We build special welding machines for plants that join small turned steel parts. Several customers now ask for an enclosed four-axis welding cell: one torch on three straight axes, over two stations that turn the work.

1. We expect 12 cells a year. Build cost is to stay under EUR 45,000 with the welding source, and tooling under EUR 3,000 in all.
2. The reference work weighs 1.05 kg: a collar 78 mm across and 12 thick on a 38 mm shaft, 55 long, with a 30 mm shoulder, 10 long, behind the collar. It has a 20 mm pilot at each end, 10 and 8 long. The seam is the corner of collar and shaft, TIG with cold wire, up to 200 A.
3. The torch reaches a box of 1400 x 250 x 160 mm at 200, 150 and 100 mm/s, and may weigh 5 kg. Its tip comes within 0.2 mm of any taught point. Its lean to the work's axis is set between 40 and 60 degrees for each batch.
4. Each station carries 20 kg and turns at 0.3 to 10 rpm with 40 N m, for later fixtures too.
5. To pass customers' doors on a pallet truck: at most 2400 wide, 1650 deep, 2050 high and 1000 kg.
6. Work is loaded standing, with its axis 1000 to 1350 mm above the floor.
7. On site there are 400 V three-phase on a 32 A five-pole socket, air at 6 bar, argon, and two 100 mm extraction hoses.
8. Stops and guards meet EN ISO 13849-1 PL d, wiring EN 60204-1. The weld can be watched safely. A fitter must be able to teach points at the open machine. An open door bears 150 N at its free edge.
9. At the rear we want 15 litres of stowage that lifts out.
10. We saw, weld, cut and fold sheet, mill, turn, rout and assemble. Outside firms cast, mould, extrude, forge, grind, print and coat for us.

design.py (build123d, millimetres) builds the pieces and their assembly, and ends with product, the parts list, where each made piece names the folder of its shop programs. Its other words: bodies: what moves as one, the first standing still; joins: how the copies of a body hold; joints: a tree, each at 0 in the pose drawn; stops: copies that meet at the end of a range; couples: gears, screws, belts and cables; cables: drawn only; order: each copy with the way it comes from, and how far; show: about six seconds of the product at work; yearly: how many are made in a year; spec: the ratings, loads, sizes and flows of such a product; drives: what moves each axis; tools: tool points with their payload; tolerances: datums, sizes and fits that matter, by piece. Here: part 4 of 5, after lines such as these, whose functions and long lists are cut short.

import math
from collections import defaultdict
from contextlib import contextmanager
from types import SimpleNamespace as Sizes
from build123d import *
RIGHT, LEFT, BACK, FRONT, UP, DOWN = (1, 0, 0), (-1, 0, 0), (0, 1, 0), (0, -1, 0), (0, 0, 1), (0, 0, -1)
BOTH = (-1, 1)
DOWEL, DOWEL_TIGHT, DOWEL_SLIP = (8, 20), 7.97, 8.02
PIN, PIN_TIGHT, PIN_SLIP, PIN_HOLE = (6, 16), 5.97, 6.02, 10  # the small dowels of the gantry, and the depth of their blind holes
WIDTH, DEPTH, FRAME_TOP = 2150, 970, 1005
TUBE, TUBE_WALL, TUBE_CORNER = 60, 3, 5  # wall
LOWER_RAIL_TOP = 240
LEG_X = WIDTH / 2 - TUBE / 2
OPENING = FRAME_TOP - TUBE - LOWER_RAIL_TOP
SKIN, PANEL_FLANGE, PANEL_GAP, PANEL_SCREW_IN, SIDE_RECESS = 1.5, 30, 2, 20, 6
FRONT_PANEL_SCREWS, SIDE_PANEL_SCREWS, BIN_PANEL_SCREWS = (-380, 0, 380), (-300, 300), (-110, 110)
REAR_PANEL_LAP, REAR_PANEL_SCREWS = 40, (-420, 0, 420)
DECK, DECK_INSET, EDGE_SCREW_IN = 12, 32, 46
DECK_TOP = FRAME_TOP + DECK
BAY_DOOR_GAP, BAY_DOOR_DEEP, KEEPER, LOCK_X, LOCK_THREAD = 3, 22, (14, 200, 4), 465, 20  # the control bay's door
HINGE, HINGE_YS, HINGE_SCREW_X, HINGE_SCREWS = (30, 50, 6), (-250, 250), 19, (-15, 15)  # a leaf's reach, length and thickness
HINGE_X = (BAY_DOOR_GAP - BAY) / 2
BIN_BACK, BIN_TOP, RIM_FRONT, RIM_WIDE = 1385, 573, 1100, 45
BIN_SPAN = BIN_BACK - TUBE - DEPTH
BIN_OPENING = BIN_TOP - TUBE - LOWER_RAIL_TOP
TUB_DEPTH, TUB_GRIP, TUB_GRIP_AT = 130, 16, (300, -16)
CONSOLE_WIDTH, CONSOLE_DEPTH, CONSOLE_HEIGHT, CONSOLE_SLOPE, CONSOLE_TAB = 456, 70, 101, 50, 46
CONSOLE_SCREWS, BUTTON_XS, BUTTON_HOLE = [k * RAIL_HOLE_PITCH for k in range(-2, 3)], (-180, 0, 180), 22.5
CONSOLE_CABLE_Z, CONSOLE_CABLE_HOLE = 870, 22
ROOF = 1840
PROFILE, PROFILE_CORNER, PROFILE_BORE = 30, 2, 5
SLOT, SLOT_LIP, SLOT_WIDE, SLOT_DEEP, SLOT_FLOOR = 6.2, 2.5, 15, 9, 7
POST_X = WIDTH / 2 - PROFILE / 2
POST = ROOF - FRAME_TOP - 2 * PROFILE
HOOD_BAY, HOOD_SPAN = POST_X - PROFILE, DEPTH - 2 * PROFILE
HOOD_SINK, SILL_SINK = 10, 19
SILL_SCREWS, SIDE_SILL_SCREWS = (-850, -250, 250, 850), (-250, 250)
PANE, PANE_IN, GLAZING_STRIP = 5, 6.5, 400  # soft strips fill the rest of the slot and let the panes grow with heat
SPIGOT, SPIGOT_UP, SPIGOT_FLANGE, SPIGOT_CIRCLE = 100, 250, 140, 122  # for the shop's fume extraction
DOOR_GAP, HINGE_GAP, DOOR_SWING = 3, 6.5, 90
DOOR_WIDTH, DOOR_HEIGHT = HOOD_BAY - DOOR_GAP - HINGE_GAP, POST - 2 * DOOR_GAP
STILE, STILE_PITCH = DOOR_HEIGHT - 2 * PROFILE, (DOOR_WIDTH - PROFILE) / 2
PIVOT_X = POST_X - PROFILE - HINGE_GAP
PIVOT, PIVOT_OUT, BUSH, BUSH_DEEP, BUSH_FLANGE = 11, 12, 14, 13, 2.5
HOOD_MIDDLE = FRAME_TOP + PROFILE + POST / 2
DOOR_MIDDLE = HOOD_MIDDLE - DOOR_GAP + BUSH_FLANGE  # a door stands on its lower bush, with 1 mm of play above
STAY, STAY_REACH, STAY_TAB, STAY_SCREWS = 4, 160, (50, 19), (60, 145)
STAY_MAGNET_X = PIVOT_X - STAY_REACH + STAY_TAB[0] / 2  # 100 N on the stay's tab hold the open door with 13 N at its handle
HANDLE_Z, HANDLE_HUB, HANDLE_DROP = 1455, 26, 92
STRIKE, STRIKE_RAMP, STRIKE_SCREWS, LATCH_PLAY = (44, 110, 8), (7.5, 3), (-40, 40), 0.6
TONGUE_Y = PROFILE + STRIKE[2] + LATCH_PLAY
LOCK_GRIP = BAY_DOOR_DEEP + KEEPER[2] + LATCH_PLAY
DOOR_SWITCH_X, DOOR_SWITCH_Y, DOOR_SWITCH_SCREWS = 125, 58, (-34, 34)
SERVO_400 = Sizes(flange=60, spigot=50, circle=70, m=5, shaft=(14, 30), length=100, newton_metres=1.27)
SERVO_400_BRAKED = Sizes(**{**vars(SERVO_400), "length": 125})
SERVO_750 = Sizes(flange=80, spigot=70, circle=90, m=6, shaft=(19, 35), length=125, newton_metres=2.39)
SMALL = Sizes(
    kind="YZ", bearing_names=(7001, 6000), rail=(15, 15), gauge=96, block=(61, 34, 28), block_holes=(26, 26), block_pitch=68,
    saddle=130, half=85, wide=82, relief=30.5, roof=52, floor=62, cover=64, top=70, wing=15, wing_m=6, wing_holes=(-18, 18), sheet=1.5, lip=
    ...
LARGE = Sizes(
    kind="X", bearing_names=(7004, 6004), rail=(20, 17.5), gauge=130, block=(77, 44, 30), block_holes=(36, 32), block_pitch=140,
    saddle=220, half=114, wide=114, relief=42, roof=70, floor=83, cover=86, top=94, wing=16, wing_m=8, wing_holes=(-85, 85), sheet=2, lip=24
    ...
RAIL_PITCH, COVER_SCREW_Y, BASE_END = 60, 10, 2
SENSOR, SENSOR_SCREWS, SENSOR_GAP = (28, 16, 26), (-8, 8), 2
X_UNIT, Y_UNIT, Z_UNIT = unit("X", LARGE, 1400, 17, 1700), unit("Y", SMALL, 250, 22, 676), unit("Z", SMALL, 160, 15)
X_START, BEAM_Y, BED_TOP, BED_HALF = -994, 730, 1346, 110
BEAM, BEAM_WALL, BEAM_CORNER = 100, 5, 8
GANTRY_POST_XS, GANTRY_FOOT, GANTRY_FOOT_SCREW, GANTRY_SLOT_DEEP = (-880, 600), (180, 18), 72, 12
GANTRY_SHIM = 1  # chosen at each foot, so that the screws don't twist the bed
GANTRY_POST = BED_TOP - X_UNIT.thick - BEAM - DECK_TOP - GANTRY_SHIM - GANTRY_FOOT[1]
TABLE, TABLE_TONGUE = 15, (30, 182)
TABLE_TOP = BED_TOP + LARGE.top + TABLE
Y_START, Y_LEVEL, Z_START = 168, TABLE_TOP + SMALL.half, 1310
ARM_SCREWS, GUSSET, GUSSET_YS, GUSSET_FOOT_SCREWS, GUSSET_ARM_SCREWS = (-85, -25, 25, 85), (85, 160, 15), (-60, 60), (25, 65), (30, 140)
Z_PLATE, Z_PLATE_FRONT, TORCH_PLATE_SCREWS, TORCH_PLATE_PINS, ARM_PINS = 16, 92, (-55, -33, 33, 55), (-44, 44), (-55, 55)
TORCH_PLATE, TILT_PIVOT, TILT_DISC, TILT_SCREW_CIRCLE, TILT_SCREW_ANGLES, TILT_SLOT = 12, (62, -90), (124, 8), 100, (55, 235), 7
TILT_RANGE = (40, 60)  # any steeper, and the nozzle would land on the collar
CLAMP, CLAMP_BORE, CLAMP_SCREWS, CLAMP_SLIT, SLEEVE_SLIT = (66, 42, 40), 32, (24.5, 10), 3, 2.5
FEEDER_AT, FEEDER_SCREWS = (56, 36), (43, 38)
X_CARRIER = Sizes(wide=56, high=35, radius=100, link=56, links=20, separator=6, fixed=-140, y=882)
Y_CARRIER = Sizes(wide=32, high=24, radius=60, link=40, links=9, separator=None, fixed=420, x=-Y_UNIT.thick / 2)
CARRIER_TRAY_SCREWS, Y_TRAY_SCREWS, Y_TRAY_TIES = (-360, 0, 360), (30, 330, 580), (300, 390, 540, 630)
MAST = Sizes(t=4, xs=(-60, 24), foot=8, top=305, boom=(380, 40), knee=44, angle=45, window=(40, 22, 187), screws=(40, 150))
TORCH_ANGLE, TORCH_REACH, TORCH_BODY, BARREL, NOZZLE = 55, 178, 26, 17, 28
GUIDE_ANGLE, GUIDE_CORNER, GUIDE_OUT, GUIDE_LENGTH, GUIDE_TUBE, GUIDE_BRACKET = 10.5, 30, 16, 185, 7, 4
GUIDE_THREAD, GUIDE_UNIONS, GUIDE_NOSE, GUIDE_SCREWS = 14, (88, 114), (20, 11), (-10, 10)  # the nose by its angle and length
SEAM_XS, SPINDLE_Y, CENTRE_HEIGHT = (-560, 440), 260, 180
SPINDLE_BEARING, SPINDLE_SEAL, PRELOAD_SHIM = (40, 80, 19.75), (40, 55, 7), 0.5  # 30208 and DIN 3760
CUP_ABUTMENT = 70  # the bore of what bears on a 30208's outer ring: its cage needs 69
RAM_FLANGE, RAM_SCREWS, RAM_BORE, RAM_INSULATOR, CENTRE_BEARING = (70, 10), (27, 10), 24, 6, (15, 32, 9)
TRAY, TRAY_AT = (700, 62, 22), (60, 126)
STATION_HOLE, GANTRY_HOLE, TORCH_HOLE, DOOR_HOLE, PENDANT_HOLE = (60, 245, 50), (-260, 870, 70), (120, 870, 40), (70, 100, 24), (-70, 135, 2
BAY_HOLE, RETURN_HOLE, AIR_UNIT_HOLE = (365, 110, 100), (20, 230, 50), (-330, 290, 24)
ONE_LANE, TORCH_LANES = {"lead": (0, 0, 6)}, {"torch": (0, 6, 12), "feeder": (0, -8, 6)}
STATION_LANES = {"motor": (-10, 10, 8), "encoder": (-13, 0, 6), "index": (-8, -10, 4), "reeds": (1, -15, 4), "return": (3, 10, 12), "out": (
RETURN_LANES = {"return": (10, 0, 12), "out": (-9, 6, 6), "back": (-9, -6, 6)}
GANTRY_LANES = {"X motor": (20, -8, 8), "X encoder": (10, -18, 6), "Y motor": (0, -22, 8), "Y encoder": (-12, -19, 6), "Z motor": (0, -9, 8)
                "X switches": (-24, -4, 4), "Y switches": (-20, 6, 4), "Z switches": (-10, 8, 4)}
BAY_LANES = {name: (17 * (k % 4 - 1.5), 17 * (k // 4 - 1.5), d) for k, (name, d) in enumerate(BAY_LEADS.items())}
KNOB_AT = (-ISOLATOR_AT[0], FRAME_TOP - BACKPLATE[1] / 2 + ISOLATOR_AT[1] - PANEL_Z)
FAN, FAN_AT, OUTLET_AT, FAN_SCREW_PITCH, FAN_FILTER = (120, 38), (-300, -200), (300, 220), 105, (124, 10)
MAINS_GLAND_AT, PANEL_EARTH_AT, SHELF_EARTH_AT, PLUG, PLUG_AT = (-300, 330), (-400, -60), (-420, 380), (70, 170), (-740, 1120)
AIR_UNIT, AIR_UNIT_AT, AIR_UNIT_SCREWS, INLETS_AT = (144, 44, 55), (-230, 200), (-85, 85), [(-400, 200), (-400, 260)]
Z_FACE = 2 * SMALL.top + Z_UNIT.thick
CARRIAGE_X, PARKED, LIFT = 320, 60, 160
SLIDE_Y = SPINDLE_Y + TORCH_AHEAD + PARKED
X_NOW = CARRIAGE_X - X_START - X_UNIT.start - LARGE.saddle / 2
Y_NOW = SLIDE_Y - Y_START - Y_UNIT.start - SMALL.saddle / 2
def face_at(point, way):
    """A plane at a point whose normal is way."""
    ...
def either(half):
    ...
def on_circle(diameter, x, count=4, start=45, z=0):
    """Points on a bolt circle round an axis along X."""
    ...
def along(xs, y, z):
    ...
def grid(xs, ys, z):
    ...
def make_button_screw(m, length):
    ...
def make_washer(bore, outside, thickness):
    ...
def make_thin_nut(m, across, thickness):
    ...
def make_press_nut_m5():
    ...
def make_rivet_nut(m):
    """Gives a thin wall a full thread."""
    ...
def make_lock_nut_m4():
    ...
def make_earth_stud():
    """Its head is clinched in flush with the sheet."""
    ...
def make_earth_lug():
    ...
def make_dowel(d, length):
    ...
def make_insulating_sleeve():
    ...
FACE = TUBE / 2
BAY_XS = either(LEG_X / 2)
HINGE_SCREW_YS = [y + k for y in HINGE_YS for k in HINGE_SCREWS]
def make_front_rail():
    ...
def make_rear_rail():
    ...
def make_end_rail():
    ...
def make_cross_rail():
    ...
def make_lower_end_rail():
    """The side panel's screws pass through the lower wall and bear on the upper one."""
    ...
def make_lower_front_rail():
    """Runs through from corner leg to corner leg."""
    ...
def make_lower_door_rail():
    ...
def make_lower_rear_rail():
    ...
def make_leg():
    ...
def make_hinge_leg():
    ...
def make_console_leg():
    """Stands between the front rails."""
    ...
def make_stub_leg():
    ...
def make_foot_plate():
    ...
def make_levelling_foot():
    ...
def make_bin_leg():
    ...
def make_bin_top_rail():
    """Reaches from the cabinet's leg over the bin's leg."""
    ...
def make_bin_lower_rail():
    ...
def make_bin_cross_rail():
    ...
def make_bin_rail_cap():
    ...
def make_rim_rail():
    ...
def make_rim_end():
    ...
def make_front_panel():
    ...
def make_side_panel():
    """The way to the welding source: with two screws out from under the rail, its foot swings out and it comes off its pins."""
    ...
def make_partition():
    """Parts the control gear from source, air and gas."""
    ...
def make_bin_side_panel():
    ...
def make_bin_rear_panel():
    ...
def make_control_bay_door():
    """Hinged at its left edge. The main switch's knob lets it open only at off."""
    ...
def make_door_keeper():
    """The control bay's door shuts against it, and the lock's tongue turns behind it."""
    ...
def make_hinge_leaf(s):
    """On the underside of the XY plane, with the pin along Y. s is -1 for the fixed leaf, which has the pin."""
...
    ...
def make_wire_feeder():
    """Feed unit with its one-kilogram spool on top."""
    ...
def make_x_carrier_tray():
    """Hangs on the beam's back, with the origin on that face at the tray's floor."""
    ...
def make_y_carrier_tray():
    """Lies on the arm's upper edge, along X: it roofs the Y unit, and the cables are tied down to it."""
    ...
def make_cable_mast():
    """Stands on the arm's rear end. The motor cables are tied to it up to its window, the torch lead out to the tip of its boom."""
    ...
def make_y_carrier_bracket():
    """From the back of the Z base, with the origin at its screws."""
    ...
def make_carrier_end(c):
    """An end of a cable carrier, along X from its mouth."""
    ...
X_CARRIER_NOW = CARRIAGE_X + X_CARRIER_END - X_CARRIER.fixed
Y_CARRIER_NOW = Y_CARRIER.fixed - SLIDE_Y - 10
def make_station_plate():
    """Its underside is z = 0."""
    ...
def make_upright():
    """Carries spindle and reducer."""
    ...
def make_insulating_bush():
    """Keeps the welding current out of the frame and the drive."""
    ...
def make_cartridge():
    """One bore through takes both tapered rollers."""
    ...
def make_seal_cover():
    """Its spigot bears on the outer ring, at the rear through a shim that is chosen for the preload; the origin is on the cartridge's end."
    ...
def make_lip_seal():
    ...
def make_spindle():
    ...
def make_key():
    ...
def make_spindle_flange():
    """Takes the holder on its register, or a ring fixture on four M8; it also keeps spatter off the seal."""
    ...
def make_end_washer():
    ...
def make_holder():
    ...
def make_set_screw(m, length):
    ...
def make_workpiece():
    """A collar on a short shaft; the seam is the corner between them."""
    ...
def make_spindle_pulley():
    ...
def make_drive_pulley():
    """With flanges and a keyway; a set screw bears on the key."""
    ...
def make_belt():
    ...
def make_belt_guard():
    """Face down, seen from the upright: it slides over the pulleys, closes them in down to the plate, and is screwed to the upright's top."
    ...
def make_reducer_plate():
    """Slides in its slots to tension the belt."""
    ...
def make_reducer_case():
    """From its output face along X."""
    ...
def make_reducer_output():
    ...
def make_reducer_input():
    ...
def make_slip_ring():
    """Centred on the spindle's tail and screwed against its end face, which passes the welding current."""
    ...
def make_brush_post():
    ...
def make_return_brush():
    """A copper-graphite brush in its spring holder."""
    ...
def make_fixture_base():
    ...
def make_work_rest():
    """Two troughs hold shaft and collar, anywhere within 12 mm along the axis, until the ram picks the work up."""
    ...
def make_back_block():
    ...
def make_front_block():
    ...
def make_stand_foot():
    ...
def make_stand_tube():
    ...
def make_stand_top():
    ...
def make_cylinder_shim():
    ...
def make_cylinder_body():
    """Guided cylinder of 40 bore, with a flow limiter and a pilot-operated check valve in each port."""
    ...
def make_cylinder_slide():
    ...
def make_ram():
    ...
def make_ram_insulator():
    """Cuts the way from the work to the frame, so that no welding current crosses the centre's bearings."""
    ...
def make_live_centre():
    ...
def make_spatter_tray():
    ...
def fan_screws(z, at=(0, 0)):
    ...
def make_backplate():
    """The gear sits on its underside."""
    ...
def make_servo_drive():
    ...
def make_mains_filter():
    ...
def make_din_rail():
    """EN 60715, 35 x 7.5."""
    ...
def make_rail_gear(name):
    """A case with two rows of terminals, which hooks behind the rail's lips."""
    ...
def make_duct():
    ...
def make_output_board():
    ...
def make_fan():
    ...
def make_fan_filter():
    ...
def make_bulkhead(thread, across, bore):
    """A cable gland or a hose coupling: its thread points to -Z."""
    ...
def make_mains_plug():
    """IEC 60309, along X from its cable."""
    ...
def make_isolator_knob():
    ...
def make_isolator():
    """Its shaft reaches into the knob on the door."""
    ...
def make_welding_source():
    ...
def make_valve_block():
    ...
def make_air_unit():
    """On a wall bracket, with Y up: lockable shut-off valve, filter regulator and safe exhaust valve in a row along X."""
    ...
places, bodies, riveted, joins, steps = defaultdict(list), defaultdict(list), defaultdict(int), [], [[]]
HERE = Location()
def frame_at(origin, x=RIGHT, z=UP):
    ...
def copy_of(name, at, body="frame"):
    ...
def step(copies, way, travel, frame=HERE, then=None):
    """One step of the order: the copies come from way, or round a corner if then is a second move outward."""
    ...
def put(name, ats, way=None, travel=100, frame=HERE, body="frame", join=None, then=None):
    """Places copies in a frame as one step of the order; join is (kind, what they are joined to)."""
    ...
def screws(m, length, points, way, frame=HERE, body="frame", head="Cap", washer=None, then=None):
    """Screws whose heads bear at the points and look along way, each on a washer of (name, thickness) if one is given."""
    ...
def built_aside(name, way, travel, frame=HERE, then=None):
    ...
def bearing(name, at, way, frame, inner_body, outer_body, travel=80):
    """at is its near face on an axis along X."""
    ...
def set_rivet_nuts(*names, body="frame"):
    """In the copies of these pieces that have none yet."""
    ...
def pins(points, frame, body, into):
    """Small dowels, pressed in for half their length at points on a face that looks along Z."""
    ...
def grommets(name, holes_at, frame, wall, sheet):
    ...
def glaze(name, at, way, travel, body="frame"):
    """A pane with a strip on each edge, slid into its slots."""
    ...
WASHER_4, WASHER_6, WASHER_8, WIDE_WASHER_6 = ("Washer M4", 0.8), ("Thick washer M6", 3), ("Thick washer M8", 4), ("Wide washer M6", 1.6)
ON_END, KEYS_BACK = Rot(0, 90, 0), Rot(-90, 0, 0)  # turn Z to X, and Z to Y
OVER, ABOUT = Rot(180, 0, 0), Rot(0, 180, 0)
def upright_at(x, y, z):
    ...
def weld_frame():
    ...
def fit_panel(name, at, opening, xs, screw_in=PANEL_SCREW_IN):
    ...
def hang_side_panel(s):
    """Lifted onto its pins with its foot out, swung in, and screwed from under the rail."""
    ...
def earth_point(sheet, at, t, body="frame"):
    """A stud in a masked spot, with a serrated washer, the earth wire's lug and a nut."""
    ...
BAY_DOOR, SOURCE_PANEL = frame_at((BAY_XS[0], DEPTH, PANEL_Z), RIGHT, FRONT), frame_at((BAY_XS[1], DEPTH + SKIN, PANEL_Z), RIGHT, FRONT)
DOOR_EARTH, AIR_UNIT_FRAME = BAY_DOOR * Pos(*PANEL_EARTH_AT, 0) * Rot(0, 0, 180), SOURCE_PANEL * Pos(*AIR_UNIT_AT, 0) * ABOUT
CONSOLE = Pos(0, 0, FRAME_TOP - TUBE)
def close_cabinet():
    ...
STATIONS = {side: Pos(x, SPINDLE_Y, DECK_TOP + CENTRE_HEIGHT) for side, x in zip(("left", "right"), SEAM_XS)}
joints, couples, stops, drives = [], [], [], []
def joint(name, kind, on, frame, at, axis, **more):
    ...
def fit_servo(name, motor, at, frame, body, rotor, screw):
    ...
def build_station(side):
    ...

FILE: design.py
def build_unit(u, f, on, now, servo, motor, speed, plugs=HERE):
    """Rails, screw, saddle, motor and cover on a base that is already there."""
    a, kind, moves, rotor = u.size, u.size.kind, f"{u.name} axis", f"{u.name} screw"
    tail, axis = u.start + now, Pos(0, 0, a.centre)
    saddle, nut_at = f * Pos(tail + a.saddle / 2, 0, 0), axis * Pos(tail, 0, 0)
    hubs = f * axis * Pos(u.coupling, 0, 0)
    put(f"{u.name} rail", [Pos(0, y, 0) for y in either(a.gauge / 2)], UP, 30, f, on)
    screws(*a.rail_screw[:2], rail_points(u, a.rail[1] - a.rail_screw[2]), UP, f, on)
    for x in either(a.block_pitch / 2):
        put(f"{u.name} guide block", [Pos(x, y, 0) for y in either(a.gauge / 2)], RIGHT, u.plate - tail + 10, saddle, moves)
    if u.shim:
        put("Switch shim", [Pos(x, u.sensor_y, 0) for x in u.sensors], UP, 40, f, on)
    put("Proximity switch", [Pos(x, u.sensor_y, u.shim) for x in u.sensors], UP, 40, f, on)
    screws(3, 25, sensor_points(u, u.shim + SENSOR[2] - 7), UP, f, on)
    with built_aside(rotor, UP, 120, f):
        shaft, nut = copy_of(f"{u.name} ball screw", f * axis, rotor), copy_of(f"{u.name} ball nut", f * nut_at, moves)
        step([shaft, nut], None, 0)
        put(f"{kind} nut housing", Pos(tail, 0, 0), LEFT, tail + a.nut[1], f, moves)
        screws(*a.nut_screw, on_circle(a.nut_circle, a.nut[1]), RIGHT, f * nut_at, moves, head="Button")  # low heads leave the buffer its stroke
        with built_aside(f"{u.name} fixed end", RIGHT, u.face - u.fixed + 20, f):
            fixed = put(f"{kind} fixed block", Pos(u.fixed, 0, 0), frame=f, body=on)
            far = put(f"{kind} buffer", axis * Pos(u.fixed - a.buffer[2], 0, 0) * ON_END, LEFT, 20, f, on, ("glue", fixed))
        for k in (2, 1):
            bearing(f"Bearing {a.bearing_names[0]}", axis * Pos(u.cap - k * a.bearing[2], 0, 0), RIGHT, f, rotor, on, u.face - u.fixed)
        put(f"{kind} bearing cap", axis * Pos(u.cap, 0, 0) * ON_END, RIGHT, u.face - u.cap, f, on)
        screws(*a.cap_screw, on_circle(a.cap_circle, u.cap + a.cap[1], z=a.centre), RIGHT, f, on)
        put(f"{kind} locknut", axis * Pos(u.cap, 0, 0), RIGHT, u.face - u.cap, f, rotor)
        coupling = put(f"{kind} coupling", axis * Pos(u.coupling, 0, 0), RIGHT, 40, f, rotor, ("clamp", shaft))
        screws(*a.pinch_screw, coupling_seats(a)[:1], UP, hubs, rotor)
        with built_aside(f"{u.name} idle end", LEFT, 50, f):
            idle = put(f"{kind} idle block", HERE, frame=f, body=on)
            near = put(f"{kind} buffer", axis * Pos(a.idle, 0, 0) * ON_END, RIGHT, 20, f, on, ("glue", idle))
        bearing(f"Bearing {a.bearing_names[1]}", axis * Pos(3, 0, 0), LEFT, f, rotor, on)
        put(f"{kind} circlip", axis * Pos(3 - a.circlip[1], 0, 0), LEFT, 15, f, rotor, ("snap", shaft))
    screws(*a.fixed_screw[:2], grid([u.fixed + a.fixed / 2], either(a.end_y), a.roof - 2 - a.fixed_screw[2]), UP, f, on)
    screws(*a.idle_screw[:2], grid([a.idle / 2], either(a.end_y), a.cover - a.idle_screw[2]), UP, f, on)
    bridge = put(f"{kind} saddle", HERE, UP, 80, saddle, moves)
    pins(wing_pins(a, a.top), saddle, moves, bridge)
    screws(*a.block_screw[:2], block_points(a, a.floor - a.block_screw[2]), UP, saddle, moves)
    screws(*a.housing_screw[:2], housing_points(a, a.floor - a.housing_screw[2], -a.saddle / 2), UP, saddle, moves)
    put(f"{kind} motor plate", Pos(u.plate, 0, 0), RIGHT, 30, f, on)
    screws(*a.plate_screw[:2], grid([u.plate + a.motor_plate[0] / 2], either(a.motor_plate[1] - 9), a.cover - a.plate_screw[2]), UP, f, on)
    case, spindle = fit_servo(servo, motor, axis * Pos(u.face, 0, 0) * plugs, f, on, rotor, a.motor_screw)
    screws(*a.pinch_screw, coupling_seats(a)[1:], UP, hubs, rotor)
    joins.append([coupling, spindle, "clamp"])
    put(f"{u.name} cover", Pos(0, 0, a.cover), UP, 50, f, on)
    screws(4, 8, cover_points(u, a.cover + a.sheet), UP, f, on, head="Button")
    joint(moves, "slide", on, saddle, (0, 0, a.centre), RIGHT, range=[-now, u.travel - now])
    joint(rotor, "hinge", on, f, (u.fixed, 0, a.centre), RIGHT)
    couples.append({"follows": rotor, "drive": moves, "ratio": -360 / a.lead, "between": [shaft, nut], "unit": True})
    stops.extend({"joint": moves, "at": at, "between": [nut, buffer]} for at, buffer in ((-now, near), (u.travel - now, far)))
    thrust = round(0.9 * 2 * math.pi * motor.newton_metres * 1000 / a.lead, -1)
    drives.append({"joint": moves, "by": [case, spindle], "rated": thrust, "peak": 3 * thrust, "speed": speed, "brake": motor is SERVO_400_BRAKED})
    return saddle


def fit_guards(u, f, body, sides):
    half, t = u.size.half, u.size.sheet
    put("End guard", frame_at((-BASE_END - t, 0, 0), BACK, RIGHT), LEFT, 30, f, body)
    screws(4, 8, end_guard_points(-BASE_END - t), LEFT, f, body, head="Button")
    for s in sides:
        put(f"{u.name} side guard", frame_at((0, s * (half + t / 2) + t / 2, 0), RIGHT, FRONT), (0, s, 0), 30, f, body)
        screws(4, 8, side_guard_points(u, s * (half + t)), (0, s, 0), f, body, head="Button")


X_FRAME = Pos(X_START, BEAM_Y, BED_TOP)
TABLE_FRAME = Pos(CARRIAGE_X, BEAM_Y, TABLE_TOP)
Y_FRAME = frame_at((CARRIAGE_X, Y_START, Y_LEVEL), BACK, RIGHT)
Z_FRAME = frame_at((CARRIAGE_X + SMALL.top + Z_UNIT.thick, SLIDE_Y, Z_START), UP, RIGHT)
HEAD_FRAME = frame_at((CARRIAGE_X + Z_FACE + Z_PLATE / 2 + TILT_PIVOT[0], SLIDE_Y - Z_PLATE_FRONT, Z_START + Z_UNIT.start + LIFT + SMALL.saddle / 2 + TILT_PIVOT[1]), RIGHT, FRONT)
DISC_FRAME = HEAD_FRAME * Pos(0, 0, TORCH_PLATE) * Rot(0, 0, TORCH_ANGLE - 90)
CLAMP_FRAME = DISC_FRAME * Pos(0, 0, TILT_DISC[1] + CLAMP[1] / 2)
TORCH_FRAME = CLAMP_FRAME * frame_at((0, 0, 0), BACK, LEFT)
GUIDE_FRAME = CLAMP_FRAME * guide_seat().location * Pos(0, 0, -GUIDE_BRACKET / 2)
X_CARRIER_FRAME = Pos(X_CARRIER.fixed, X_CARRIER.y, X_TRAY.top)
Y_CARRIER_FRAME = frame_at((CARRIAGE_X + Y_CARRIER.x, Y_CARRIER.fixed, Y_LEVEL + SMALL.half + Y_TRAY.t), FRONT)
MAST_FRAME = frame_at((CARRIAGE_X, Y_START + Y_UNIT.length + MAST.t, TABLE_TOP), RIGHT, FRONT)


def build_gantry():
    feet = [Pos(x, BEAM_Y, DECK_TOP + GANTRY_SHIM) for x in GANTRY_POST_XS]
    put("Gantry shim", [foot * Pos(0, 0, -GANTRY_SHIM) for foot in feet], UP, 30)
    with built_aside("gantry", UP, 350):
        beam = put("Gantry beam", Pos(BEAM_X, BEAM_Y, BED_TOP - X_UNIT.thick - BEAM / 2))
        for foot in feet:
            post = put("Gantry post", upright_at(0, 0, GANTRY_FOOT[1] + GANTRY_POST / 2), DOWN, 30, foot, join=("weld", beam))
            put("Gantry foot", foot, DOWN, 30, join=("weld", post))
        put("X bed", X_FRAME, UP, 30, join=("weld", beam))
    for foot in feet:
        screws(10, 30, GANTRY_FOOT_SCREWS, UP, foot)
    trough = Pos(X_TRAY.x, BEAM_Y + BEAM / 2, X_TRAY.top)
    put("X carrier tray", trough, BACK, 100)
    screws(5, 8, along(CARRIER_TRAY_SCREWS, X_TRAY.t, X_TRAY.screws_up), BACK, trough, head="Button")
    set_rivet_nuts("X carrier tray")
    saddle = build_unit(X_UNIT, X_FRAME, "frame", X_NOW, "Servo 750 W", SERVO_750, 200)

    with built_aside("arm", UP, 50):
        table = put("X table", Pos(0, 0, -TABLE), frame=TABLE_FRAME, body="X axis")
        pins(arm_pins(0), TABLE_FRAME, "X axis", table)
        put("Y arm", Y_FRAME, UP, 30, body="X axis")
        screws(8, 20, table_screws(8.5 - TABLE)[0], DOWN, TABLE_FRAME, "X axis")
        put("Gusset", [frame_at((-Y_UNIT.thick, y - GUSSET[2] / 2, 0), LEFT, BACK) for y in GUSSET_YS], LEFT, 100, TABLE_FRAME, "X axis")
        screws(6, 20, table_screws(6.5 - TABLE)[1], DOWN, TABLE_FRAME, "X axis")
        screws(6, 25, gusset_points(-6.5), UP, Y_FRAME, "X axis")
    screws(8, 30, wing_points(LARGE, LARGE.top + TABLE), UP, saddle, "X axis")
    build_unit(Y_UNIT, Y_FRAME, "X axis", Y_NOW, "Servo 400 W", SERVO_400, 150)
    fit_guards(Y_UNIT, Y_FRAME, "X axis", [-1])

    put("Z base", HERE, UP, 30, Z_FRAME, "Y axis")
    screws(6, 20, on_z_base(wing_points(SMALL, -6.5)), UP, Z_FRAME, "Y axis")
    saddle = build_unit(Z_UNIT, Z_FRAME, "Y axis", LIFT, "Braked servo 400 W", SERVO_400_BRAKED, 100, Rot(180, 0, 0))
    fit_guards(Z_UNIT, Z_FRAME, "Y axis", BOTH)

    head, tilt = "Z axis", "torch tilt"
    carriage = put("Z plate", Pos(0, 0, SMALL.top), UP, 30, saddle, head)
    screws(6, 20, wing_points(SMALL, SMALL.top + Z_PLATE - 7.5), UP, saddle, head)
    pins(torch_plate_points(0, TORCH_PLATE_PINS), HEAD_FRAME, head, carriage)
    mount = put("Torch plate", HERE, UP, 30, HEAD_FRAME, head)
    screws(6, 20, torch_plate_points(TORCH_PLATE - 6.5), UP, HEAD_FRAME, head)
    put("Dowel", Pos(0, 0, -1), UP, 30, HEAD_FRAME, head, ("press", mount))
    disc = put("Tilt disc", HERE, UP, 30, DISC_FRAME, tilt)
    locks = screws(6, 20, tilt_points(TORCH_PLATE + TILT_DISC[1]), UP, HEAD_FRAME, head, washer=WASHER_6)
    swing = [angle - TORCH_ANGLE for angle in TILT_RANGE]
    joint(tilt, "hinge", head, HEAD_FRAME, (0, 0, TORCH_PLATE), UP, range=swing, holds_by=[f"{WASHER_6[0]}-{len(places[WASHER_6[0]])}", disc])
    stops.extend({"joint": tilt, "at": at, "between": [disc, locks[0]]} for at in swing)
    clamp = put("Torch clamp", Pos(0, 0, TILT_DISC[1]), UP, 30, DISC_FRAME, tilt)
    screws(5, 40, clamp_points(1, CLAMP[1] / 2 - 9), UP, CLAMP_FRAME, tilt)
    sleeve = put("Torch sleeve", HERE, RIGHT, 60, TORCH_FRAME, tilt, ("clamp", clamp))
    put("Torch", HERE, RIGHT, TORCH_REACH + 40, TORCH_FRAME, tilt, ("clamp", sleeve))
    screws(5, 30, clamp_points(-1, CLAMP[1] / 2 - 9), UP, CLAMP_FRAME, tilt)
    with built_aside("wire guide", RIGHT, 60, CLAMP_FRAME):
        put("Guide bracket", HERE, frame=CLAMP_FRAME, body=tilt)
        put("Wire guide", HERE, DOWN, GUIDE_THREAD + 1, GUIDE_FRAME, tilt, then=(60, 0, 0))
        put("Thin nut M10x1", Pos(0, 0, GUIDE_BRACKET) * Rot(0, 0, 30), UP, 25, GUIDE_FRAME, tilt)
    screws(4, 10, [(CLAMP[0] / 2 + GUIDE_BRACKET, 0, z) for z in GUIDE_SCREWS], RIGHT, CLAMP_FRAME, tilt, head="Button")

    put("Wire feeder", Pos(*FEEDER_AT, 0), UP, 260, TABLE_FRAME, "X axis")
    screws(5, 16, feeder_points(4), UP, TABLE_FRAME, "X axis")
    strip = frame_at((CARRIAGE_X + Y_CARRIER.x, Y_START, Y_LEVEL + SMALL.half), BACK)
    put("Y carrier tray", strip, UP, 30, body="X axis")
    screws(4, 12, along(Y_TRAY_SCREWS, 0, Y_TRAY.t), UP, strip, "X axis", head="Button")
    bracket = Pos(CARRIAGE_X + SMALL.top, SLIDE_Y, Z_START + Y_BRACKET.u)
    put("Y carrier bracket", bracket, UP, 200, body="Y axis")
    screws(4, 10, grid([-Y_BRACKET.t], Y_BRACKET.screws, 0), LEFT, bracket, "Y axis", head="Button")
    put("Cable mast", HERE, DOWN, 10, MAST_FRAME, "X axis", then=(0, 320, 0))
    screws(6, 16, grid([Y_CARRIER.x], MAST.screws, 0), DOWN, MAST_FRAME, "X axis", head="Button")
    for name, c, at, now, on, moves, lengths, washer in (("X carrier", X_CARRIER, X_CARRIER_FRAME, X_CARRIER_NOW, "frame", "X axis", (12, 10), None),
                                                         ("Y carrier", Y_CARRIER, Y_CARRIER_FRAME, Y_CARRIER_NOW, "X axis", "Y axis", (6, 8), WASHER_4)):
        ends = at, at * Pos(now, 0, 2 * c.radius)
        step([copy_of(f"{name} {which} end", end, body) for which, end, body in zip(("fixed", "moving"), ends, (on, moves))], UP, 40)
        for end, body, length in zip(ends, (on, moves), lengths):
            screws(4, length, carrier_points(c, 10, 0, 2), UP, end, body, head="Button", washer=washer)


HOOD_YS = (EDGE, DEPTH - EDGE)


def standing(x, y, z=HOOD_MIDDLE):
    return frame_at((x, y, z), UP, LEFT)


def build_door(s, name):
    """s is -1 for the left door."""
    middle, lock_x, top = s * (PIVOT_X - STILE_PITCH), s * (PIVOT_X - 2 * STILE_PITCH), DOOR_HEIGHT / 2
    f, handle = Pos(middle, EDGE, DOOR_MIDDLE), f"{name} handle"
    lock = frame_at((lock_x, 0, HANDLE_Z), BACK)
    with built_aside(name, UP, 60):
        put("Door rail", Pos(0, 0, EDGE - top) * OVER, frame=f, body=name)
        put("Door stile", [standing(middle + k * s * STILE_PITCH, EDGE, DOOR_MIDDLE) for k in (1, 0)], UP, 30, body=name)
        stile = put("Lock stile", standing(lock_x, EDGE, DOOR_MIDDLE), UP, 30, body=name)
        for way in BOTH:
            if way > 0:
                for x in either(STILE_PITCH / 2):
                    glaze("Door pane", f * frame_at((x, PANE / 2, 0), RIGHT, FRONT), UP, DOOR_HEIGHT, name)
                put("Door rail", Pos(0, 0, top - EDGE), UP, 30, f, name)
            z = way * (top - HOOD_SINK)
            screws(6, 35, along((0, -s * STILE_PITCH), 0, z), (0, 0, way), f, name)
            put("Pivot pin", frame_at((s * STILE_PITCH, 0, z), (0, 0, way), RIGHT), (0, 0, way), 30, f, name)
            screws(6, 55, [(s * STILE_PITCH, 0, way * (top + PIVOT_OUT))], (0, 0, way), f, name)
        rose, lever = copy_of("Handle rose", lock, name), copy_of("Handle lever", lock, handle)
        step([rose, lever], FRONT, 60)
        put("Thin nut M10x1", Pos(PROFILE, 0, 0) * ON_END, RIGHT, 30, lock, name)
        put("Latch tongue", frame_at((lock_x, TONGUE_Y, HANDLE_Z), (-s, 0, 0), BACK), BACK, 20, body=handle)
        screws(4, 10, [(TONGUE_Y + 3, 0, 0)], RIGHT, lock, handle, head="Button", washer=WASHER_4)
        magnet = frame_at((s * DOOR_SWITCH_X, PROFILE, DOOR_MIDDLE + EDGE - top), RIGHT, BACK)
        for x in sorted(DOOR_SWITCH_SCREWS, key=lambda x: -s * x):
            put("Slot nut", Pos(x, 0, -SLOT_LIP), (-s, 0, 0), 220, magnet, name)
        put("Door magnet", HERE, UP, 20, magnet, name)
        screws(5, 16, along(DOOR_SWITCH_SCREWS, 0, 7.5), UP, magnet, name)
        slot = frame_at((s * PIVOT_X, PROFILE, DOOR_MIDDLE + EDGE - top), RIGHT, BACK)
        for x in reversed(STAY_SCREWS):
            put("Slot nut", Pos(-s * x, 0, -SLOT_LIP), (s, 0, 0), STAY_REACH + 20, slot, name)
        stay = put(f"{name.capitalize()} stay", Pos(s * STILE_PITCH, 0, -top), BACK, 20, f, name)
        screws(5, 12, along([-s * x for x in STAY_SCREWS], 0, STAY), UP, slot, name, head="Button")
    joint(name, "hinge", "frame", f, (s * STILE_PITCH, 0, 0), (0, 0, s), range=[0, DOOR_SWING], after={handle: 90}, holds_by="hand")
    joint(handle, "hinge", name, lock, (0, 0, 0), (-s, 0, 0), range=[0, 90], holds_by="hand")
    stops.append({"joint": name, "at": 0, "between": [stile, "Strike plate-1"]})
    stops.append({"joint": name, "at": DOOR_SWING, "between": [stay, "Front sill-1"]})


def build_hood():
    low, high, side_xs = FRAME_TOP + EDGE, ROOF - EDGE, either(POST_X)
    for name, y in zip(("Front", "Rear"), HOOD_YS):
        with built_aside(f"{name.lower()} sill", UP, 30):
            sill = put(f"{name} sill", Pos(0, y, low) * OVER)
            if name == "Front":
                for s in BOTH:
                    put("Stay magnet", frame_at((s * STAY_MAGNET_X, PROFILE, low), RIGHT, BACK), (s, 0, 0), STAY_REACH + 80, join=("glue", sill))
            put("Post", [standing(x, y) for x in POST_XS], UP, 30)
            screws(6, 35, along(POST_XS, y, FRAME_TOP + HOOD_SINK), DOWN)
            if name == "Front":
                put("Pivot bush", [Pos(x, y, low + EDGE + BUSH_FLANGE) * ON_END for x in either(PIVOT_X)], UP, 30, join=("press", sill))
                strike = frame_at((0, PROFILE, HANDLE_Z), LEFT, BACK)
                for z in STRIKE_SCREWS:
                    put("Slot nut", Pos(0, z, -SLOT_LIP) * Rot(0, 0, 90), BACK, 420, strike)
                put("Strike plate", HERE, UP, 20, strike)
                screws(5, 16, grid([0], STRIKE_SCREWS, STRIKE[2]), UP, strike, head="Button")
        screws(6, 25, along(SILL_SCREWS, y, FRAME_TOP + PROFILE - SILL_SINK), UP)
    for x in side_xs:
        with built_aside(f"side sill {x:+.0f}", UP, ROOF - FRAME_TOP):
            put("Side sill", Pos(x, DEPTH / 2, low) * Rot(0, 0, 90) * OVER)
            put("Post", standing(x, DEPTH / 2), UP, 30)
            screws(6, 35, [(x, DEPTH / 2, FRAME_TOP + HOOD_SINK)], DOWN)
        screws(6, 25, grid([x], [DEPTH / 2 + y for y in SIDE_SILL_SCREWS], FRAME_TOP + PROFILE - SILL_SINK), UP)
    for s in BOTH:
        switch = Pos(s * DOOR_SWITCH_X, DOOR_SWITCH_Y, DECK_TOP)
        put("Door switch", switch, UP, 60)
        screws(5, 20, along(DOOR_SWITCH_SCREWS, 0, 11), UP, switch)
    put("Spatter tray", [Pos(x + TRAY_AT[0], TRAY_AT[1], DECK_TOP) for x in SEAM_XS], UP, 60, join=("rests", "Deck-1"))
    quarter = (HOOD_SPAN + PROFILE) / 4
    for x, y, _ in grid(side_xs, either(quarter), 0):
        glaze("Side pane", frame_at((x - PANE / 2, DEPTH / 2 + y, HOOD_MIDDLE), BACK, RIGHT), UP, POST + 30)
    for x in either(POST_X / 2):
        rear = frame_at((x, HOOD_YS[1] + PANE / 2, HOOD_MIDDLE), RIGHT, FRONT)
        glaze("Rear pane", rear, UP, POST + 30)
        put("Fume spigot", Pos(0, SPIGOT_UP, 0), DOWN, 30, rear)
        screws(4, 16, spigot_points(PANE, SPIGOT_UP), UP, rear, head="Button", washer=WASHER_4)
        put("Lock nut M4", [face_at(p, DOWN).location for p in spigot_points(-1, SPIGOT_UP)], DOWN, 20, rear)
    for s, name in zip(BOTH, ("left door", "right door")):
        build_door(s, name)
    with built_aside("roof", UP, 60):
        rail = put("Front head rail", Pos(0, HOOD_YS[0], high))
        put("Pivot bush", [Pos(x, HOOD_YS[0], high - EDGE - BUSH_FLANGE) * Rot(0, -90, 0) for x in either(PIVOT_X)], DOWN, 30, join=("press", rail))
        for x in (0, *side_xs):
            way = RIGHT if x >= 0 else LEFT
            if x:
                glaze("Roof pane", Pos(x / 2, DEPTH / 2, high - PANE / 2), way, POST_X + 30)
            with built_aside(f"roof bar {x:+.0f}", way, 60 if x else POST_X + 60):
                put("Side head rail" if x else "Roof bar", Pos(x, DEPTH / 2, high) * Rot(0, 0, 90))
                for s in BOTH:
                    screws(6, 16, [(x, DEPTH / 2 + s * (HOOD_SPAN / 2 + SLOT_LIP), high)], (0, s, 0), head="Button")
            if not x:
                put("Rear head rail", Pos(0, HOOD_YS[1], high), RIGHT, POST_X + 60)
    screws(6, 35, grid(POST_XS, HOOD_YS, ROOF - HOOD_SINK) + along(side_xs, DEPTH / 2, ROOF - HOOD_SINK), UP)

def hang_bay_door():
    f, name, lock, (_, _, leaf) = BAY_DOOR, "bay door", "bay lock", HINGE
    spindle = Pos(LOCK_X, 0, 0) * Rot(0, -90, 0)
    with built_aside(name, DOWN, 120, f):
        door = put("Control bay door", f, body=name)
        set_rivet_nuts("Control bay door", body=name)
        earth_point(door, DOOR_EARTH, SKIN, name)
        put("Fan", Pos(*FAN_AT, SKIN), UP, 20, f, name)
        for at, length, behind in ((FAN_AT, 60, FAN[1]), (OUTLET_AT, 20, 0)):
            put("Fan filter", Pos(*at, 0) * OVER, DOWN, 20, f, name)
            screws(4, length, fan_screws(-FAN_FILTER[1], at), DOWN, f, name)
            put("Lock nut M4", [Pos(*p) for p in fan_screws(SKIN + behind, at)], UP, 20, f, name)
        put("Isolator knob", Pos(*KNOB_AT, 0) * ABOUT, DOWN, 30, f, name)
        put("Knob nut M22", Pos(*KNOB_AT, SKIN), UP, 30, f, name)
        step([copy_of("Lock housing", f * spindle, name), copy_of("Lock spindle", f * spindle, lock)], DOWN, 50, f)
        put("Thin nut M20x1.5", Pos(LOCK_X, 0, SKIN) * Rot(0, 0, 30), UP, 40, f, name)
    for y in HINGE_YS:
        leaves = [copy_of(f"Hinge {which} leaf", f * Pos(HINGE_X, y, 0), body) for which, body in (("fixed", "frame"), ("moving", name))]
        step(leaves, DOWN, 30, f)
    for s, body in zip(BOTH, ("frame", name)):
        screws(5, 12, grid([HINGE_X + s * HINGE_SCREW_X], HINGE_SCREW_YS, -leaf / 2), DOWN, f, body, head="Button")
    open_side = (-WIDTH / 2 - TUBE, 0, 0)  # the side panels are hung later
    put("Latch tongue", Pos(LOCK_X, 0, LOCK_GRIP), UP, TUBE, f, lock, then=open_side)
    screws(4, 10, [(LOCK_X, 0, LOCK_GRIP + 3)], UP, f, lock, head="Button", washer=WASHER_4, then=open_side)
    joint(name, "hinge", "frame", f, (HINGE_X, 0, -leaf), BACK, range=[0, 180], after={lock: 90}, holds_by="hand")
    joint(lock, "hinge", name, f, (LOCK_X, 0, 0), UP, range=[0, 90], holds_by="hand")
    stops.extend({"joint": name, "at": at, "between": pair} for at, pair in ((0, [door, "Door keeper-1"]), (180, leaves)))


def finish_outside():
    with built_aside("console", FRONT, 100):
        shell = put("Console", CONSOLE)
        for s in BOTH:
            put("Console end", frame_at((s * (CONSOLE_WIDTH - SKIN) / 2 - SKIN / 2, 0, 0), BACK, RIGHT), (s, 0, 0), 20, CONSOLE, join=("weld", shell))
        face = CONSOLE * console_face().location
        put("Contact block", [Pos(x, 0, -SKIN) for x in BUTTON_XS], DOWN, 14, face)
        put("Start button", [Pos(x, 0, 0) for x in BUTTON_XS[::2]], UP, 30, face)
        put("Stop button", Pos(BUTTON_XS[1], 0, 0), UP, 30, face)
    screws(5, 12, along(CONSOLE_SCREWS, -SKIN, FACE), FRONT, CONSOLE, head="Button")
    hang_bay_door()
    put("Mains plug", Pos(*PLUG_AT, PLUG[0] / 2), UP, 100)
    with built_aside("source bay panel", BACK, 40):
        wall = put("Source bay panel", SOURCE_PANEL)
        set_rivet_nuts("Source bay panel")
        grommets("Air unit grommet", [AIR_UNIT_HOLE], SOURCE_PANEL, SKIN, wall)
        put("Hose coupling", [Pos(*at, 0) * OVER for at in INLETS_AT], DOWN, 30, SOURCE_PANEL)
        put("Thin nut M16x1.5", [Pos(*at, SKIN) for at in INLETS_AT], UP, 30, SOURCE_PANEL)
    screws(5, 12, grid(REAR_PANEL_SCREWS, either(OPENING / 2 + FACE), 0), DOWN, SOURCE_PANEL, head="Button")
    put("Air unit", HERE, UP, 100, AIR_UNIT_FRAME)
    screws(5, 12, along(AIR_UNIT_SCREWS, 0, 3), UP, AIR_UNIT_FRAME, head="Button")
    for s in BOTH:
        hang_side_panel(s)
    z = LOWER_RAIL_TOP + BIN_OPENING / 2
    for s in BOTH:
        fit_panel("Bin side panel", frame_at((BAY_XS[1] + s * (LEG_X + TUBE) / 2, DEPTH + BIN_SPAN / 2, z), (0, -s, 0), (-s, 0, 0)), BIN_OPENING, BIN_PANEL_SCREWS, FACE)
    fit_panel("Bin rear panel", frame_at((BAY_XS[1], BIN_BACK, z), RIGHT, FRONT), BIN_OPENING, FRONT_PANEL_SCREWS, FACE)
    tub = Pos(BAY_XS[1], (RIM_FRONT + BIN_BACK) / 2, BIN_TOP)
    with built_aside("tub", UP, TUB_DEPTH + 80):
        trough = put("Tub", tub)
        for s in BOTH:
            put("Tub end", frame_at((s * (TUB[0] - SKIN) / 2 - SKIN / 2, 0, 0), BACK, RIGHT), (s, 0, 0), 20, tub, join=("weld", trough))
            put("Tub grip", Pos(s * TUB_GRIP_AT[0], 0, TUB_GRIP_AT[1]) * Rot(0, 0, 90), UP, 40, tub, join=("weld", trough))
    joins.extend([trough, f"Bin cross rail-{n}", "rests"] for n in (2, 3))


def copies(name, piece):
    return [at * piece for at in places[name]]


weld_frame()
close_cabinet()
for station in STATIONS:
    build_station(station)
build_gantry()
build_hood()
finish_outside()

if __name__ == "__main__":
    assembly = Compound(children=[
        *copies("Front rail", make_front_rail()),  # Front rail
        *copies("End rail", make_end_rail()),  # End rail
        *copies("Cross rail", make_cross_rail()),  # Cross rail
        *copies("Rear rail", make_rear_rail()),  # Rear rail
        *copies("Leg", make_leg()),  # Leg
        *copies("Hinge leg", make_hinge_leg()),  # Hinge leg
        *copies("Console leg", make_console_leg()),  # Console leg
        *copies("Lower front rail", make_lower_front_rail()),  # Lower front rail
        *copies("Stub leg", make_stub_leg()),  # Stub leg
        *copies("Lower door rail", make_lower_door_rail()),  # Lower door rail
        *copies("Lower rear rail", make_lower_rear_rail()),  # Lower rear rail
        *copies("Lower end rail", make_lower_end_rail()),  # Lower end rail
        *copies("Door keeper", make_door_keeper()),  # Door keeper
        *copies("Bin top rail", make_bin_top_rail()),  # Bin top rail
        *copies("Bin rail cap", make_bin_rail_cap()),  # Bin rail cap
        *copies("Bin lower rail", make_bin_lower_rail()),  # Bin lower rail
        *copies("Bin leg", make_bin_leg()),  # Bin leg
        *copies("Bin cross rail", make_bin_cross_rail()),  # Bin cross rail
        *copies("Rim rail", make_rim_rail()),  # Rim rail
        *copies("Rim end", make_rim_end()),  # Rim end
        *copies("Foot plate", make_foot_plate()),  # Foot plate
        *copies("Levelling foot", make_levelling_foot()),  # Levelling foot
        *copies("Rivet nut M6", make_rivet_nut(6)),  # Rivet nut M6
        *copies("Rivet nut M5", make_rivet_nut(5)),  # Rivet nut M5
        *copies("Leg grommet", make_grommet(CONSOLE_CABLE_HOLE, TUBE_WALL)),  # Leg grommet
        *copies("Partition", make_partition()),  # Partition
        *copies("Set screw M5x20", make_set_screw(5, 20)),  # Set screw M5x20
        *copies("Bay grommet", make_grommet(BAY_HOLE[2], SKIN, BAY_LANES)),  # Bay grommet
        *copies("Return grommet", make_grommet(RETURN_HOLE[2], SKIN, RETURN_LANES)),  # Return grommet
        *copies("Control shelf", make_control_shelf()),  # Control shelf
        *copies("Source shelf", make_source_shelf()),  # Source shelf
        *copies("Rivet nut M4", make_rivet_nut(4)),  # Rivet nut M4
        *copies("Earth stud", make_earth_stud()),  # Earth stud
        *copies("Lock washer M6", make_washer(6.4, 11, 0.7)),  # Lock washer M6
        *copies("Earth lug", make_earth_lug()),  # Earth lug
        *copies("Nut M6", make_thin_nut(6, 10, 5.2)),  # Nut M6
        *copies("Front panel", make_front_panel()),  # Front panel
        *copies("Side panel", make_side_panel()),  # Side panel
        *copies("Backplate", make_backplate()),  # Backplate
        *copies("Press nut M5", make_press_nut_m5()),  # Press nut M5
        *copies("Standoff", make_washer(3, 4.2, 10)),  # Standoff
        *copies("DIN rail", make_din_rail()),  # DIN rail
        *copies("Wiring duct", make_duct()),  # Wiring duct
        *copies("Motion controller", make_rail_gear("Motion controller")),  # Motion controller
        *copies("Terminal strip", make_rail_gear("Terminal strip")),  # Terminal strip
        *copies("Safety controller", make_rail_gear("Safety controller")),  # Safety controller
        *copies("Circuit protector", make_rail_gear("Circuit protector")),  # Circuit protector
        *copies("Control breaker", make_rail_gear("Control breaker")),  # Control breaker
        *copies("Power supply", make_rail_gear("Power supply")),  # Power supply
        *copies("Contactor", make_rail_gear("Contactor")),  # Contactor
        *copies("Circuit breaker", make_rail_gear("Circuit breaker")),  # Circuit breaker
        *copies("Servo drive 750 W", make_servo_drive()),  # Servo drive 750 W
        *copies("Servo drive 400 W", make_servo_drive()),  # Servo drive 400 W
        *copies("Mains filter", make_mains_filter()),  # Mains filter
        *copies("Output board", make_output_board()),  # Output board
        *copies("Welding source", make_welding_source()),  # Welding source
        *copies("Valve block", make_valve_block()),  # Valve block
        *copies("Air unit", make_air_unit()),  # Air unit
        *copies("Air unit grommet", make_grommet(AIR_UNIT_HOLE[2], SKIN, ONE_LANE)),  # Air unit grommet
        *copies("Deck", make_deck()),  # Deck
        *copies("Station grommet", make_grommet(STATION_HOLE[2], DECK, STATION_LANES)),  # Station grommet
        *copies("Gantry grommet", make_grommet(GANTRY_HOLE[2], DECK, GANTRY_LANES)),  # Gantry grommet
        *copies("Torch grommet", make_grommet(TORCH_HOLE[2], DECK, TORCH_LANES)),  # Torch grommet
        *copies("Door grommet", make_grommet(DOOR_HOLE[2], DECK, ONE_LANE)),  # Door grommet
        *copies("Divider", make_divider()),  # Divider
        *copies("Pendant", make_pendant()),  # Pendant
        *copies("Pendant magnet", make_pendant_magnet()),  # Pendant magnet
        *copies("Station plate", make_station_plate()),  # Station plate
        *copies("Dowel", make_dowel(*DOWEL)),  # Dowel
        *copies("Small dowel", make_dowel(*PIN)),  # Small dowel
        *copies("Upright", make_upright()),  # Upright
        *copies("Fixture base", make_fixture_base()),  # Fixture base
        *copies("Insulating bush", make_insulating_bush()),  # Insulating bush
        *copies("Spindle", make_spindle()),  # Spindle
        *copies("Bearing 30208 inner ring", make_inner_ring(SPINDLE_BEARING, taper=6)),  # Bearing 30208 inner ring
        *copies("Bearing 30208 outer ring", make_outer_ring(SPINDLE_BEARING, taper=6)),  # Bearing 30208 outer ring
        *copies("Cartridge", make_cartridge()),  # Cartridge
        *copies("Preload shim", make_washer(CUP_ABUTMENT, SPINDLE_BEARING[1] - 0.1, PRELOAD_SHIM)),  # Preload shim
        *copies("Seal cover", make_seal_cover()),  # Seal cover
        *copies("Lip seal", make_lip_seal()),  # Lip seal
        *copies("Insulating sleeve M6", make_insulating_sleeve()),  # Insulating sleeve M6
        *copies("Key", make_key()),  # Key
        *copies("Spindle flange", make_spindle_flange()),  # Spindle flange
        *copies("End washer", make_end_washer()),  # End washer
        *copies("Wedge washer M10", make_washer(10.7, 16.6, 2.5)),  # Wedge washer M10
        *copies("Holder", make_holder()),  # Holder
        *copies("Set screw M10x16", make_set_screw(10, 16)),  # Set screw M10x16
        *copies("Spindle pulley", make_spindle_pulley()),  # Spindle pulley
        *copies("Set screw M6x10", make_set_screw(6, 10)),  # Set screw M6x10
        *copies("Slip ring", make_slip_ring()),  # Slip ring
        *copies("Reducer plate", make_reducer_plate()),  # Reducer plate
        *copies("Thick washer M6", make_washer(6.4, 17, 3)),  # Thick washer M6
        *copies("Reducer case", make_reducer_case()),  # Reducer case
        *copies("Reducer output", make_reducer_output()),  # Reducer output
        *copies("Reducer input", make_reducer_input()),  # Reducer input
        *copies("Servo 400 W", make_servo(SERVO_400)),  # Servo 400 W
        *copies("Servo shaft 14", make_servo_shaft(SERVO_400)),  # Servo shaft 14
        *copies("Drive pulley", make_drive_pulley()),  # Drive pulley
        *copies("Set screw M6x12", make_set_screw(6, 12)),  # Set screw M6x12
        *copies("Belt", make_belt()),  # Belt
        *copies("Belt guard", make_belt_guard()),  # Belt guard
        *copies("Brush post", make_brush_post()),  # Brush post
        *copies("Return brush", make_return_brush()),  # Return brush
        *copies("Proximity switch", make_proximity_switch()),  # Proximity switch
        *copies("Work rest", make_work_rest()),  # Work rest
        *copies("Back block", make_back_block()),  # Back block
        *copies("Front block", make_front_block()),  # Front block
        *copies("Workpiece", make_workpiece()),  # Workpiece
        *copies("Stand foot", make_stand_foot()),  # Stand foot
        *copies("Stand tube", make_stand_tube()),  # Stand tube
        *copies("Stand top", make_stand_top()),  # Stand top
        *copies("Thick washer M8", make_washer(8.4, 21, 4)),  # Thick washer M8
        *copies("Cylinder shim", make_cylinder_shim()),  # Cylinder shim
        *copies("Cylinder body", make_cylinder_body()),  # Cylinder body
        *copies("Cylinder slide", make_cylinder_slide()),  # Cylinder slide
        *copies("Live centre", make_live_centre()),  # Live centre
        *copies("Bearing 6002 inner ring", make_inner_ring(CENTRE_BEARING)),  # Bearing 6002 inner ring
        *copies("Bearing 6002 outer ring", make_outer_ring(CENTRE_BEARING)),  # Bearing 6002 outer ring
        *copies("Wide washer M6", make_washer(6.4, 18, 1.6)),  # Wide washer M6
        *copies("Ram", make_ram()),  # Ram
        *copies("Ram insulator", make_ram_insulator()),  # Ram insulator
        *copies("Gantry shim", make_gantry_shim()),  # Gantry shim
        *copies("Gantry beam", make_gantry_beam()),  # Gantry beam
        *copies("Gantry post", make_gantry_post()),  # Gantry post
        *copies("Gantry foot", make_gantry_foot()),  # Gantry foot
        *copies("X bed", make_x_bed()),  # X bed
        *copies("X carrier tray", make_x_carrier_tray()),  # X carrier tray
        *copies("X rail", make_rail(X_UNIT)),  # X rail
        *copies("X guide block", make_guide_block(LARGE)),  # X guide block
        *copies("Switch shim", make_switch_shim()),  # Switch shim
        *copies("X ball screw", make_ball_screw(X_UNIT)),  # X ball screw
        *copies("X ball nut", make_ball_nut(LARGE)),  # X ball nut
        *copies("X nut housing", make_nut_housing(LARGE)),  # X nut housing
        *copies("X fixed block", make_fixed_block(LARGE)),  # X fixed block
        *copies("X buffer", make_buffer(LARGE)),  # X buffer
        *copies("Bearing 7004 inner ring", make_inner_ring(LARGE.bearing)),  # Bearing 7004 inner ring
        *copies("Bearing 7004 outer ring", make_outer_ring(LARGE.bearing)),  # Bearing 7004 outer ring
        *copies("X bearing cap", make_bearing_cap(LARGE)),  # X bearing cap
        *copies("X locknut", make_locknut(LARGE)),  # X locknut
        *copies("X coupling", make_coupling(LARGE)),  # X coupling
        *copies("X idle block", make_idle_block(LARGE)),  # X idle block
        *copies("Bearing 6004 inner ring", make_inner_ring(LARGE.idle_bearing)),  # Bearing 6004 inner ring
        *copies("Bearing 6004 outer ring", make_outer_ring(LARGE.idle_bearing)),  # Bearing 6004 outer ring
        *copies("X circlip", make_circlip(LARGE)),  # X circlip
        *copies("X saddle", make_saddle(LARGE)),  # X saddle
        *copies("X motor plate", make_motor_plate(LARGE)),  # X motor plate
        *copies("Servo 750 W", make_servo(SERVO_750)),  # Servo 750 W
        *copies("Servo shaft 19", make_servo_shaft(SERVO_750)),  # Servo shaft 19
        *copies("X cover", make_cover(X_UNIT)),  # X cover
        *copies("X table", make_x_table()),  # X table
        *copies("Y arm", make_y_arm()),  # Y arm
        *copies("Gusset", make_gusset()),  # Gusset
        *copies("Y rail", make_rail(Y_UNIT)),  # Y rail
        *copies("Y guide block", make_guide_block(SMALL)),  # Y guide block
        *copies("Y ball screw", make_ball_screw(Y_UNIT)),  # Y ball screw
        *copies("Y ball nut", make_ball_nut(SMALL)),  # Y ball nut
        *copies("YZ nut housing", make_nut_housing(SMALL)),  # YZ nut housing
        *copies("YZ fixed block", make_fixed_block(SMALL)),  # YZ fixed block
        *copies("YZ buffer", make_buffer(SMALL)),  # YZ buffer
        *copies("Bearing 7001 inner ring", make_inner_ring(SMALL.bearing)),  # Bearing 7001 inner ring
        *copies("Bearing 7001 outer ring", make_outer_ring(SMALL.bearing)),  # Bearing 7001 outer ring
        *copies("YZ bearing cap", make_bearing_cap(SMALL)),  # YZ bearing cap
        *copies("YZ locknut", make_locknut(SMALL)),  # YZ locknut
        *copies("YZ coupling", make_coupling(SMALL)),  # YZ coupling
        *copies("YZ idle block", make_idle_block(SMALL)),  # YZ idle block
        *copies("Bearing 6000 inner ring", make_inner_ring(SMALL.idle_bearing)),  # Bearing 6000 inner ring
        *copies("Bearing 6000 outer ring", make_outer_ring(SMALL.idle_bearing)),  # Bearing 6000 outer ring
        *copies("YZ circlip", make_circlip(SMALL)),  # YZ circlip
        *copies("YZ saddle", make_saddle(SMALL)),  # YZ saddle
        *copies("YZ motor plate", make_motor_plate(SMALL)),  # YZ motor plate
        *copies("Y cover", make_cover(Y_UNIT)),  # Y cover
        *copies("End guard", make_end_guard()),  # End guard
        *copies("Y side guard", make_side_guard(Y_UNIT)),  # Y side guard
        *copies("Z base", make_z_base()),  # Z base
        *copies("Z rail", make_rail(Z_UNIT)),  # Z rail
        *copies("Z guide block", make_guide_block(SMALL)),  # Z guide block
        *copies("Z ball screw", make_ball_screw(Z_UNIT)),  # Z ball screw
        *copies("Z ball nut", make_ball_nut(SMALL)),  # Z ball nut
        *copies("Braked servo 400 W", make_servo(SERVO_400_BRAKED)),  # Braked servo 400 W
        *copies("Braked servo shaft", make_servo_shaft(SERVO_400_BRAKED)),  # Braked servo shaft
        *copies("Z cover", make_cover(Z_UNIT)),  # Z cover
        *copies("Z side guard", make_side_guard(Z_UNIT)),  # Z side guard
        *copies("Z plate", make_z_plate()),  # Z plate
        *copies("Torch plate", make_torch_plate()),  # Torch plate
        *copies("Tilt disc", make_tilt_disc()),  # Tilt disc
        *copies("Torch clamp", make_torch_clamp()),  # Torch clamp
        *copies("Torch sleeve", make_torch_sleeve()),  # Torch sleeve
        *copies("Torch", make_torch()),  # Torch
        *copies("Guide bracket", make_guide_bracket()),  # Guide bracket
        *copies("Wire guide", make_wire_guide()),  # Wire guide
        *copies("Thin nut M10x1", make_thin_nut(10, 16, 5)),  # Thin nut M10x1
        *copies("Wire feeder", make_wire_feeder()),  # Wire feeder
        *copies("Y carrier tray", make_y_carrier_tray()),  # Y carrier tray
        *copies("Cable mast", make_cable_mast()),  # Cable mast
        *copies("Y carrier bracket", make_y_carrier_bracket()),  # Y carrier bracket
        *copies("X carrier fixed end", make_carrier_end(X_CARRIER)),  # X carrier fixed end
        *copies("X carrier moving end", make_carrier_end(X_CARRIER)),  # X carrier moving end
        *copies("Y carrier fixed end", make_carrier_end(Y_CARRIER)),  # Y carrier fixed end
        *copies("Y carrier moving end", make_carrier_end(Y_CARRIER)),  # Y carrier moving end
        *copies("Front sill", make_front_sill()),  # Front sill
        *copies("Stay magnet", make_stay_magnet()),  # Stay magnet
        *copies("Post", make_post()),  # Post
        *copies("Pivot bush", make_pivot_bush()),  # Pivot bush
        *copies("Slot nut", make_slot_nut()),  # Slot nut
        *copies("Strike plate", make_strike_plate()),  # Strike plate
        *copies("Rear sill", make_rear_sill()),  # Rear sill
        *copies("Side sill", make_side_sill()),  # Side sill
        *copies("Door switch", make_door_switch()),  # Door switch
        *copies("Spatter tray", make_spatter_tray()),  # Spatter tray
        *copies("Side pane", make_side_pane()),  # Side pane
        *copies("Glazing strip", make_glazing_strip()),  # Glazing strip
        *copies("Rear pane", make_rear_pane()),  # Rear pane
        *copies("Fume spigot", make_fume_spigot()),  # Fume spigot
        *copies("Washer M4", make_washer(4.3, 9, 0.8)),  # Washer M4
        *copies("Lock nut M4", make_lock_nut_m4()),  # Lock nut M4
        *copies("Door rail", make_door_rail()),  # Door rail
        *copies("Door stile", make_door_stile()),  # Door stile
        *copies("Lock stile", make_lock_stile()),  # Lock stile
        *copies("Pivot pin", make_pivot_pin()),  # Pivot pin
        *copies("Door pane", make_door_pane()),  # Door pane
        *copies("Handle rose", make_handle_rose()),  # Handle rose
        *copies("Handle lever", make_handle_lever()),  # Handle lever
        *copies("Latch tongue", make_latch_tongue()),  # Latch tongue
        *copies("Door magnet", make_door_magnet()),  # Door magnet
        *copies("Left door stay", make_door_stay(-1)),  # Left door stay
        *copies("Right door stay", make_door_stay(1)),  # Right door stay
        *copies("Front head rail", make_front_head_rail()),  # Front head rail
        *copies("Roof bar", make_roof_bar()),  # Roof bar
        *copies("Rear head rail", make_rear_head_rail()),  # Rear head rail
        *copies("Roof pane", make_roof_pane()),  # Roof pane
        *copies("Side head rail", make_side_head_rail()),  # Side head rail
        *copies("Console", make_console()),  # Console
        *copies("Console end", make_console_end()),  # Console end
        *copies("Contact block", make_contact_block()),  # Contact block
        *copies("Start button", make_start_button()),  # Start button
        *copies("Stop button", make_stop_button()),  # Stop button
        *copies("Control bay door", make_control_bay_door()),  # Control bay door
        *copies("Hinge fixed leaf", make_hinge_leaf(-1)),  # Hinge fixed leaf
        *copies("Hinge moving leaf", make_hinge_leaf(1)),  # Hinge moving leaf
        *copies("Lock housing", make_lock_housing()),  # Lock housing
        *copies("Lock spindle", make_lock_spindle()),  # Lock spindle
        *copies("Thin nut M20x1.5", make_thin_nut(LOCK_THREAD, 30, 10)),  # Thin nut M20x1.5
        *copies("Fan", make_fan()),  # Fan
        *copies("Fan filter", make_fan_filter()),  # Fan filter
        *copies("Mains gland", make_bulkhead(25, 30, 16)),  # Mains gland
        *copies("Gland nut M25", make_thin_nut(25, 32, 6)),  # Gland nut M25
        *copies("Isolator knob", make_isolator_knob()),  # Isolator knob
        *copies("Isolator", make_isolator()),  # Isolator
        *copies("Knob nut M22", make_thin_nut(22, 28, 6)),  # Knob nut M22
        *copies("Mains plug", make_mains_plug()),  # Mains plug
        *copies("Source bay panel", make_source_bay_panel()),  # Source bay panel
        *copies("Hose coupling", make_bulkhead(16, 21, 8.5)),  # Hose coupling
        *copies("Thin nut M16x1.5", make_thin_nut(16, 24, 8)),  # Thin nut M16x1.5
        *copies("Bin side panel", make_bin_side_panel()),  # Bin side panel
        *copies("Bin rear panel", make_bin_rear_panel()),  # Bin rear panel
        *copies("Tub", make_tub()),  # Tub
        *copies("Tub end", make_tub_end()),  # Tub end
        *copies("Tub grip", make_tub_grip()),  # Tub grip
        *copies("Button screw M4x6", make_button_screw(4, 6)),  # Button screw M4x6
        *copies("Button screw M4x8", make_button_screw(4, 8)),  # Button screw M4x8
        *copies("Button screw M4x10", make_button_screw(4, 10)),  # Button screw M4x10
        *copies("Button screw M4x12", make_button_screw(4, 12)),  # Button screw M4x12
        *copies("Button screw M4x16", make_button_screw(4, 16)),  # Button screw M4x16
        *copies("Button screw M5x8", make_button_screw(5, 8)),  # Button screw M5x8
        *copies("Button screw M5x12", make_button_screw(5, 12)),  # Button screw M5x12
        *copies("Button screw M5x16", make_button_screw(5, 16)),  # Button screw M5x16
        *copies("Button screw M5x20", make_button_screw(5, 20)),  # Button screw M5x20
        *copies("Button screw M6x12", make_button_screw(6, 12)),  # Button screw M6x12
        *copies("Button screw M6x16", make_button_screw(6, 16)),  # Button screw M6x16
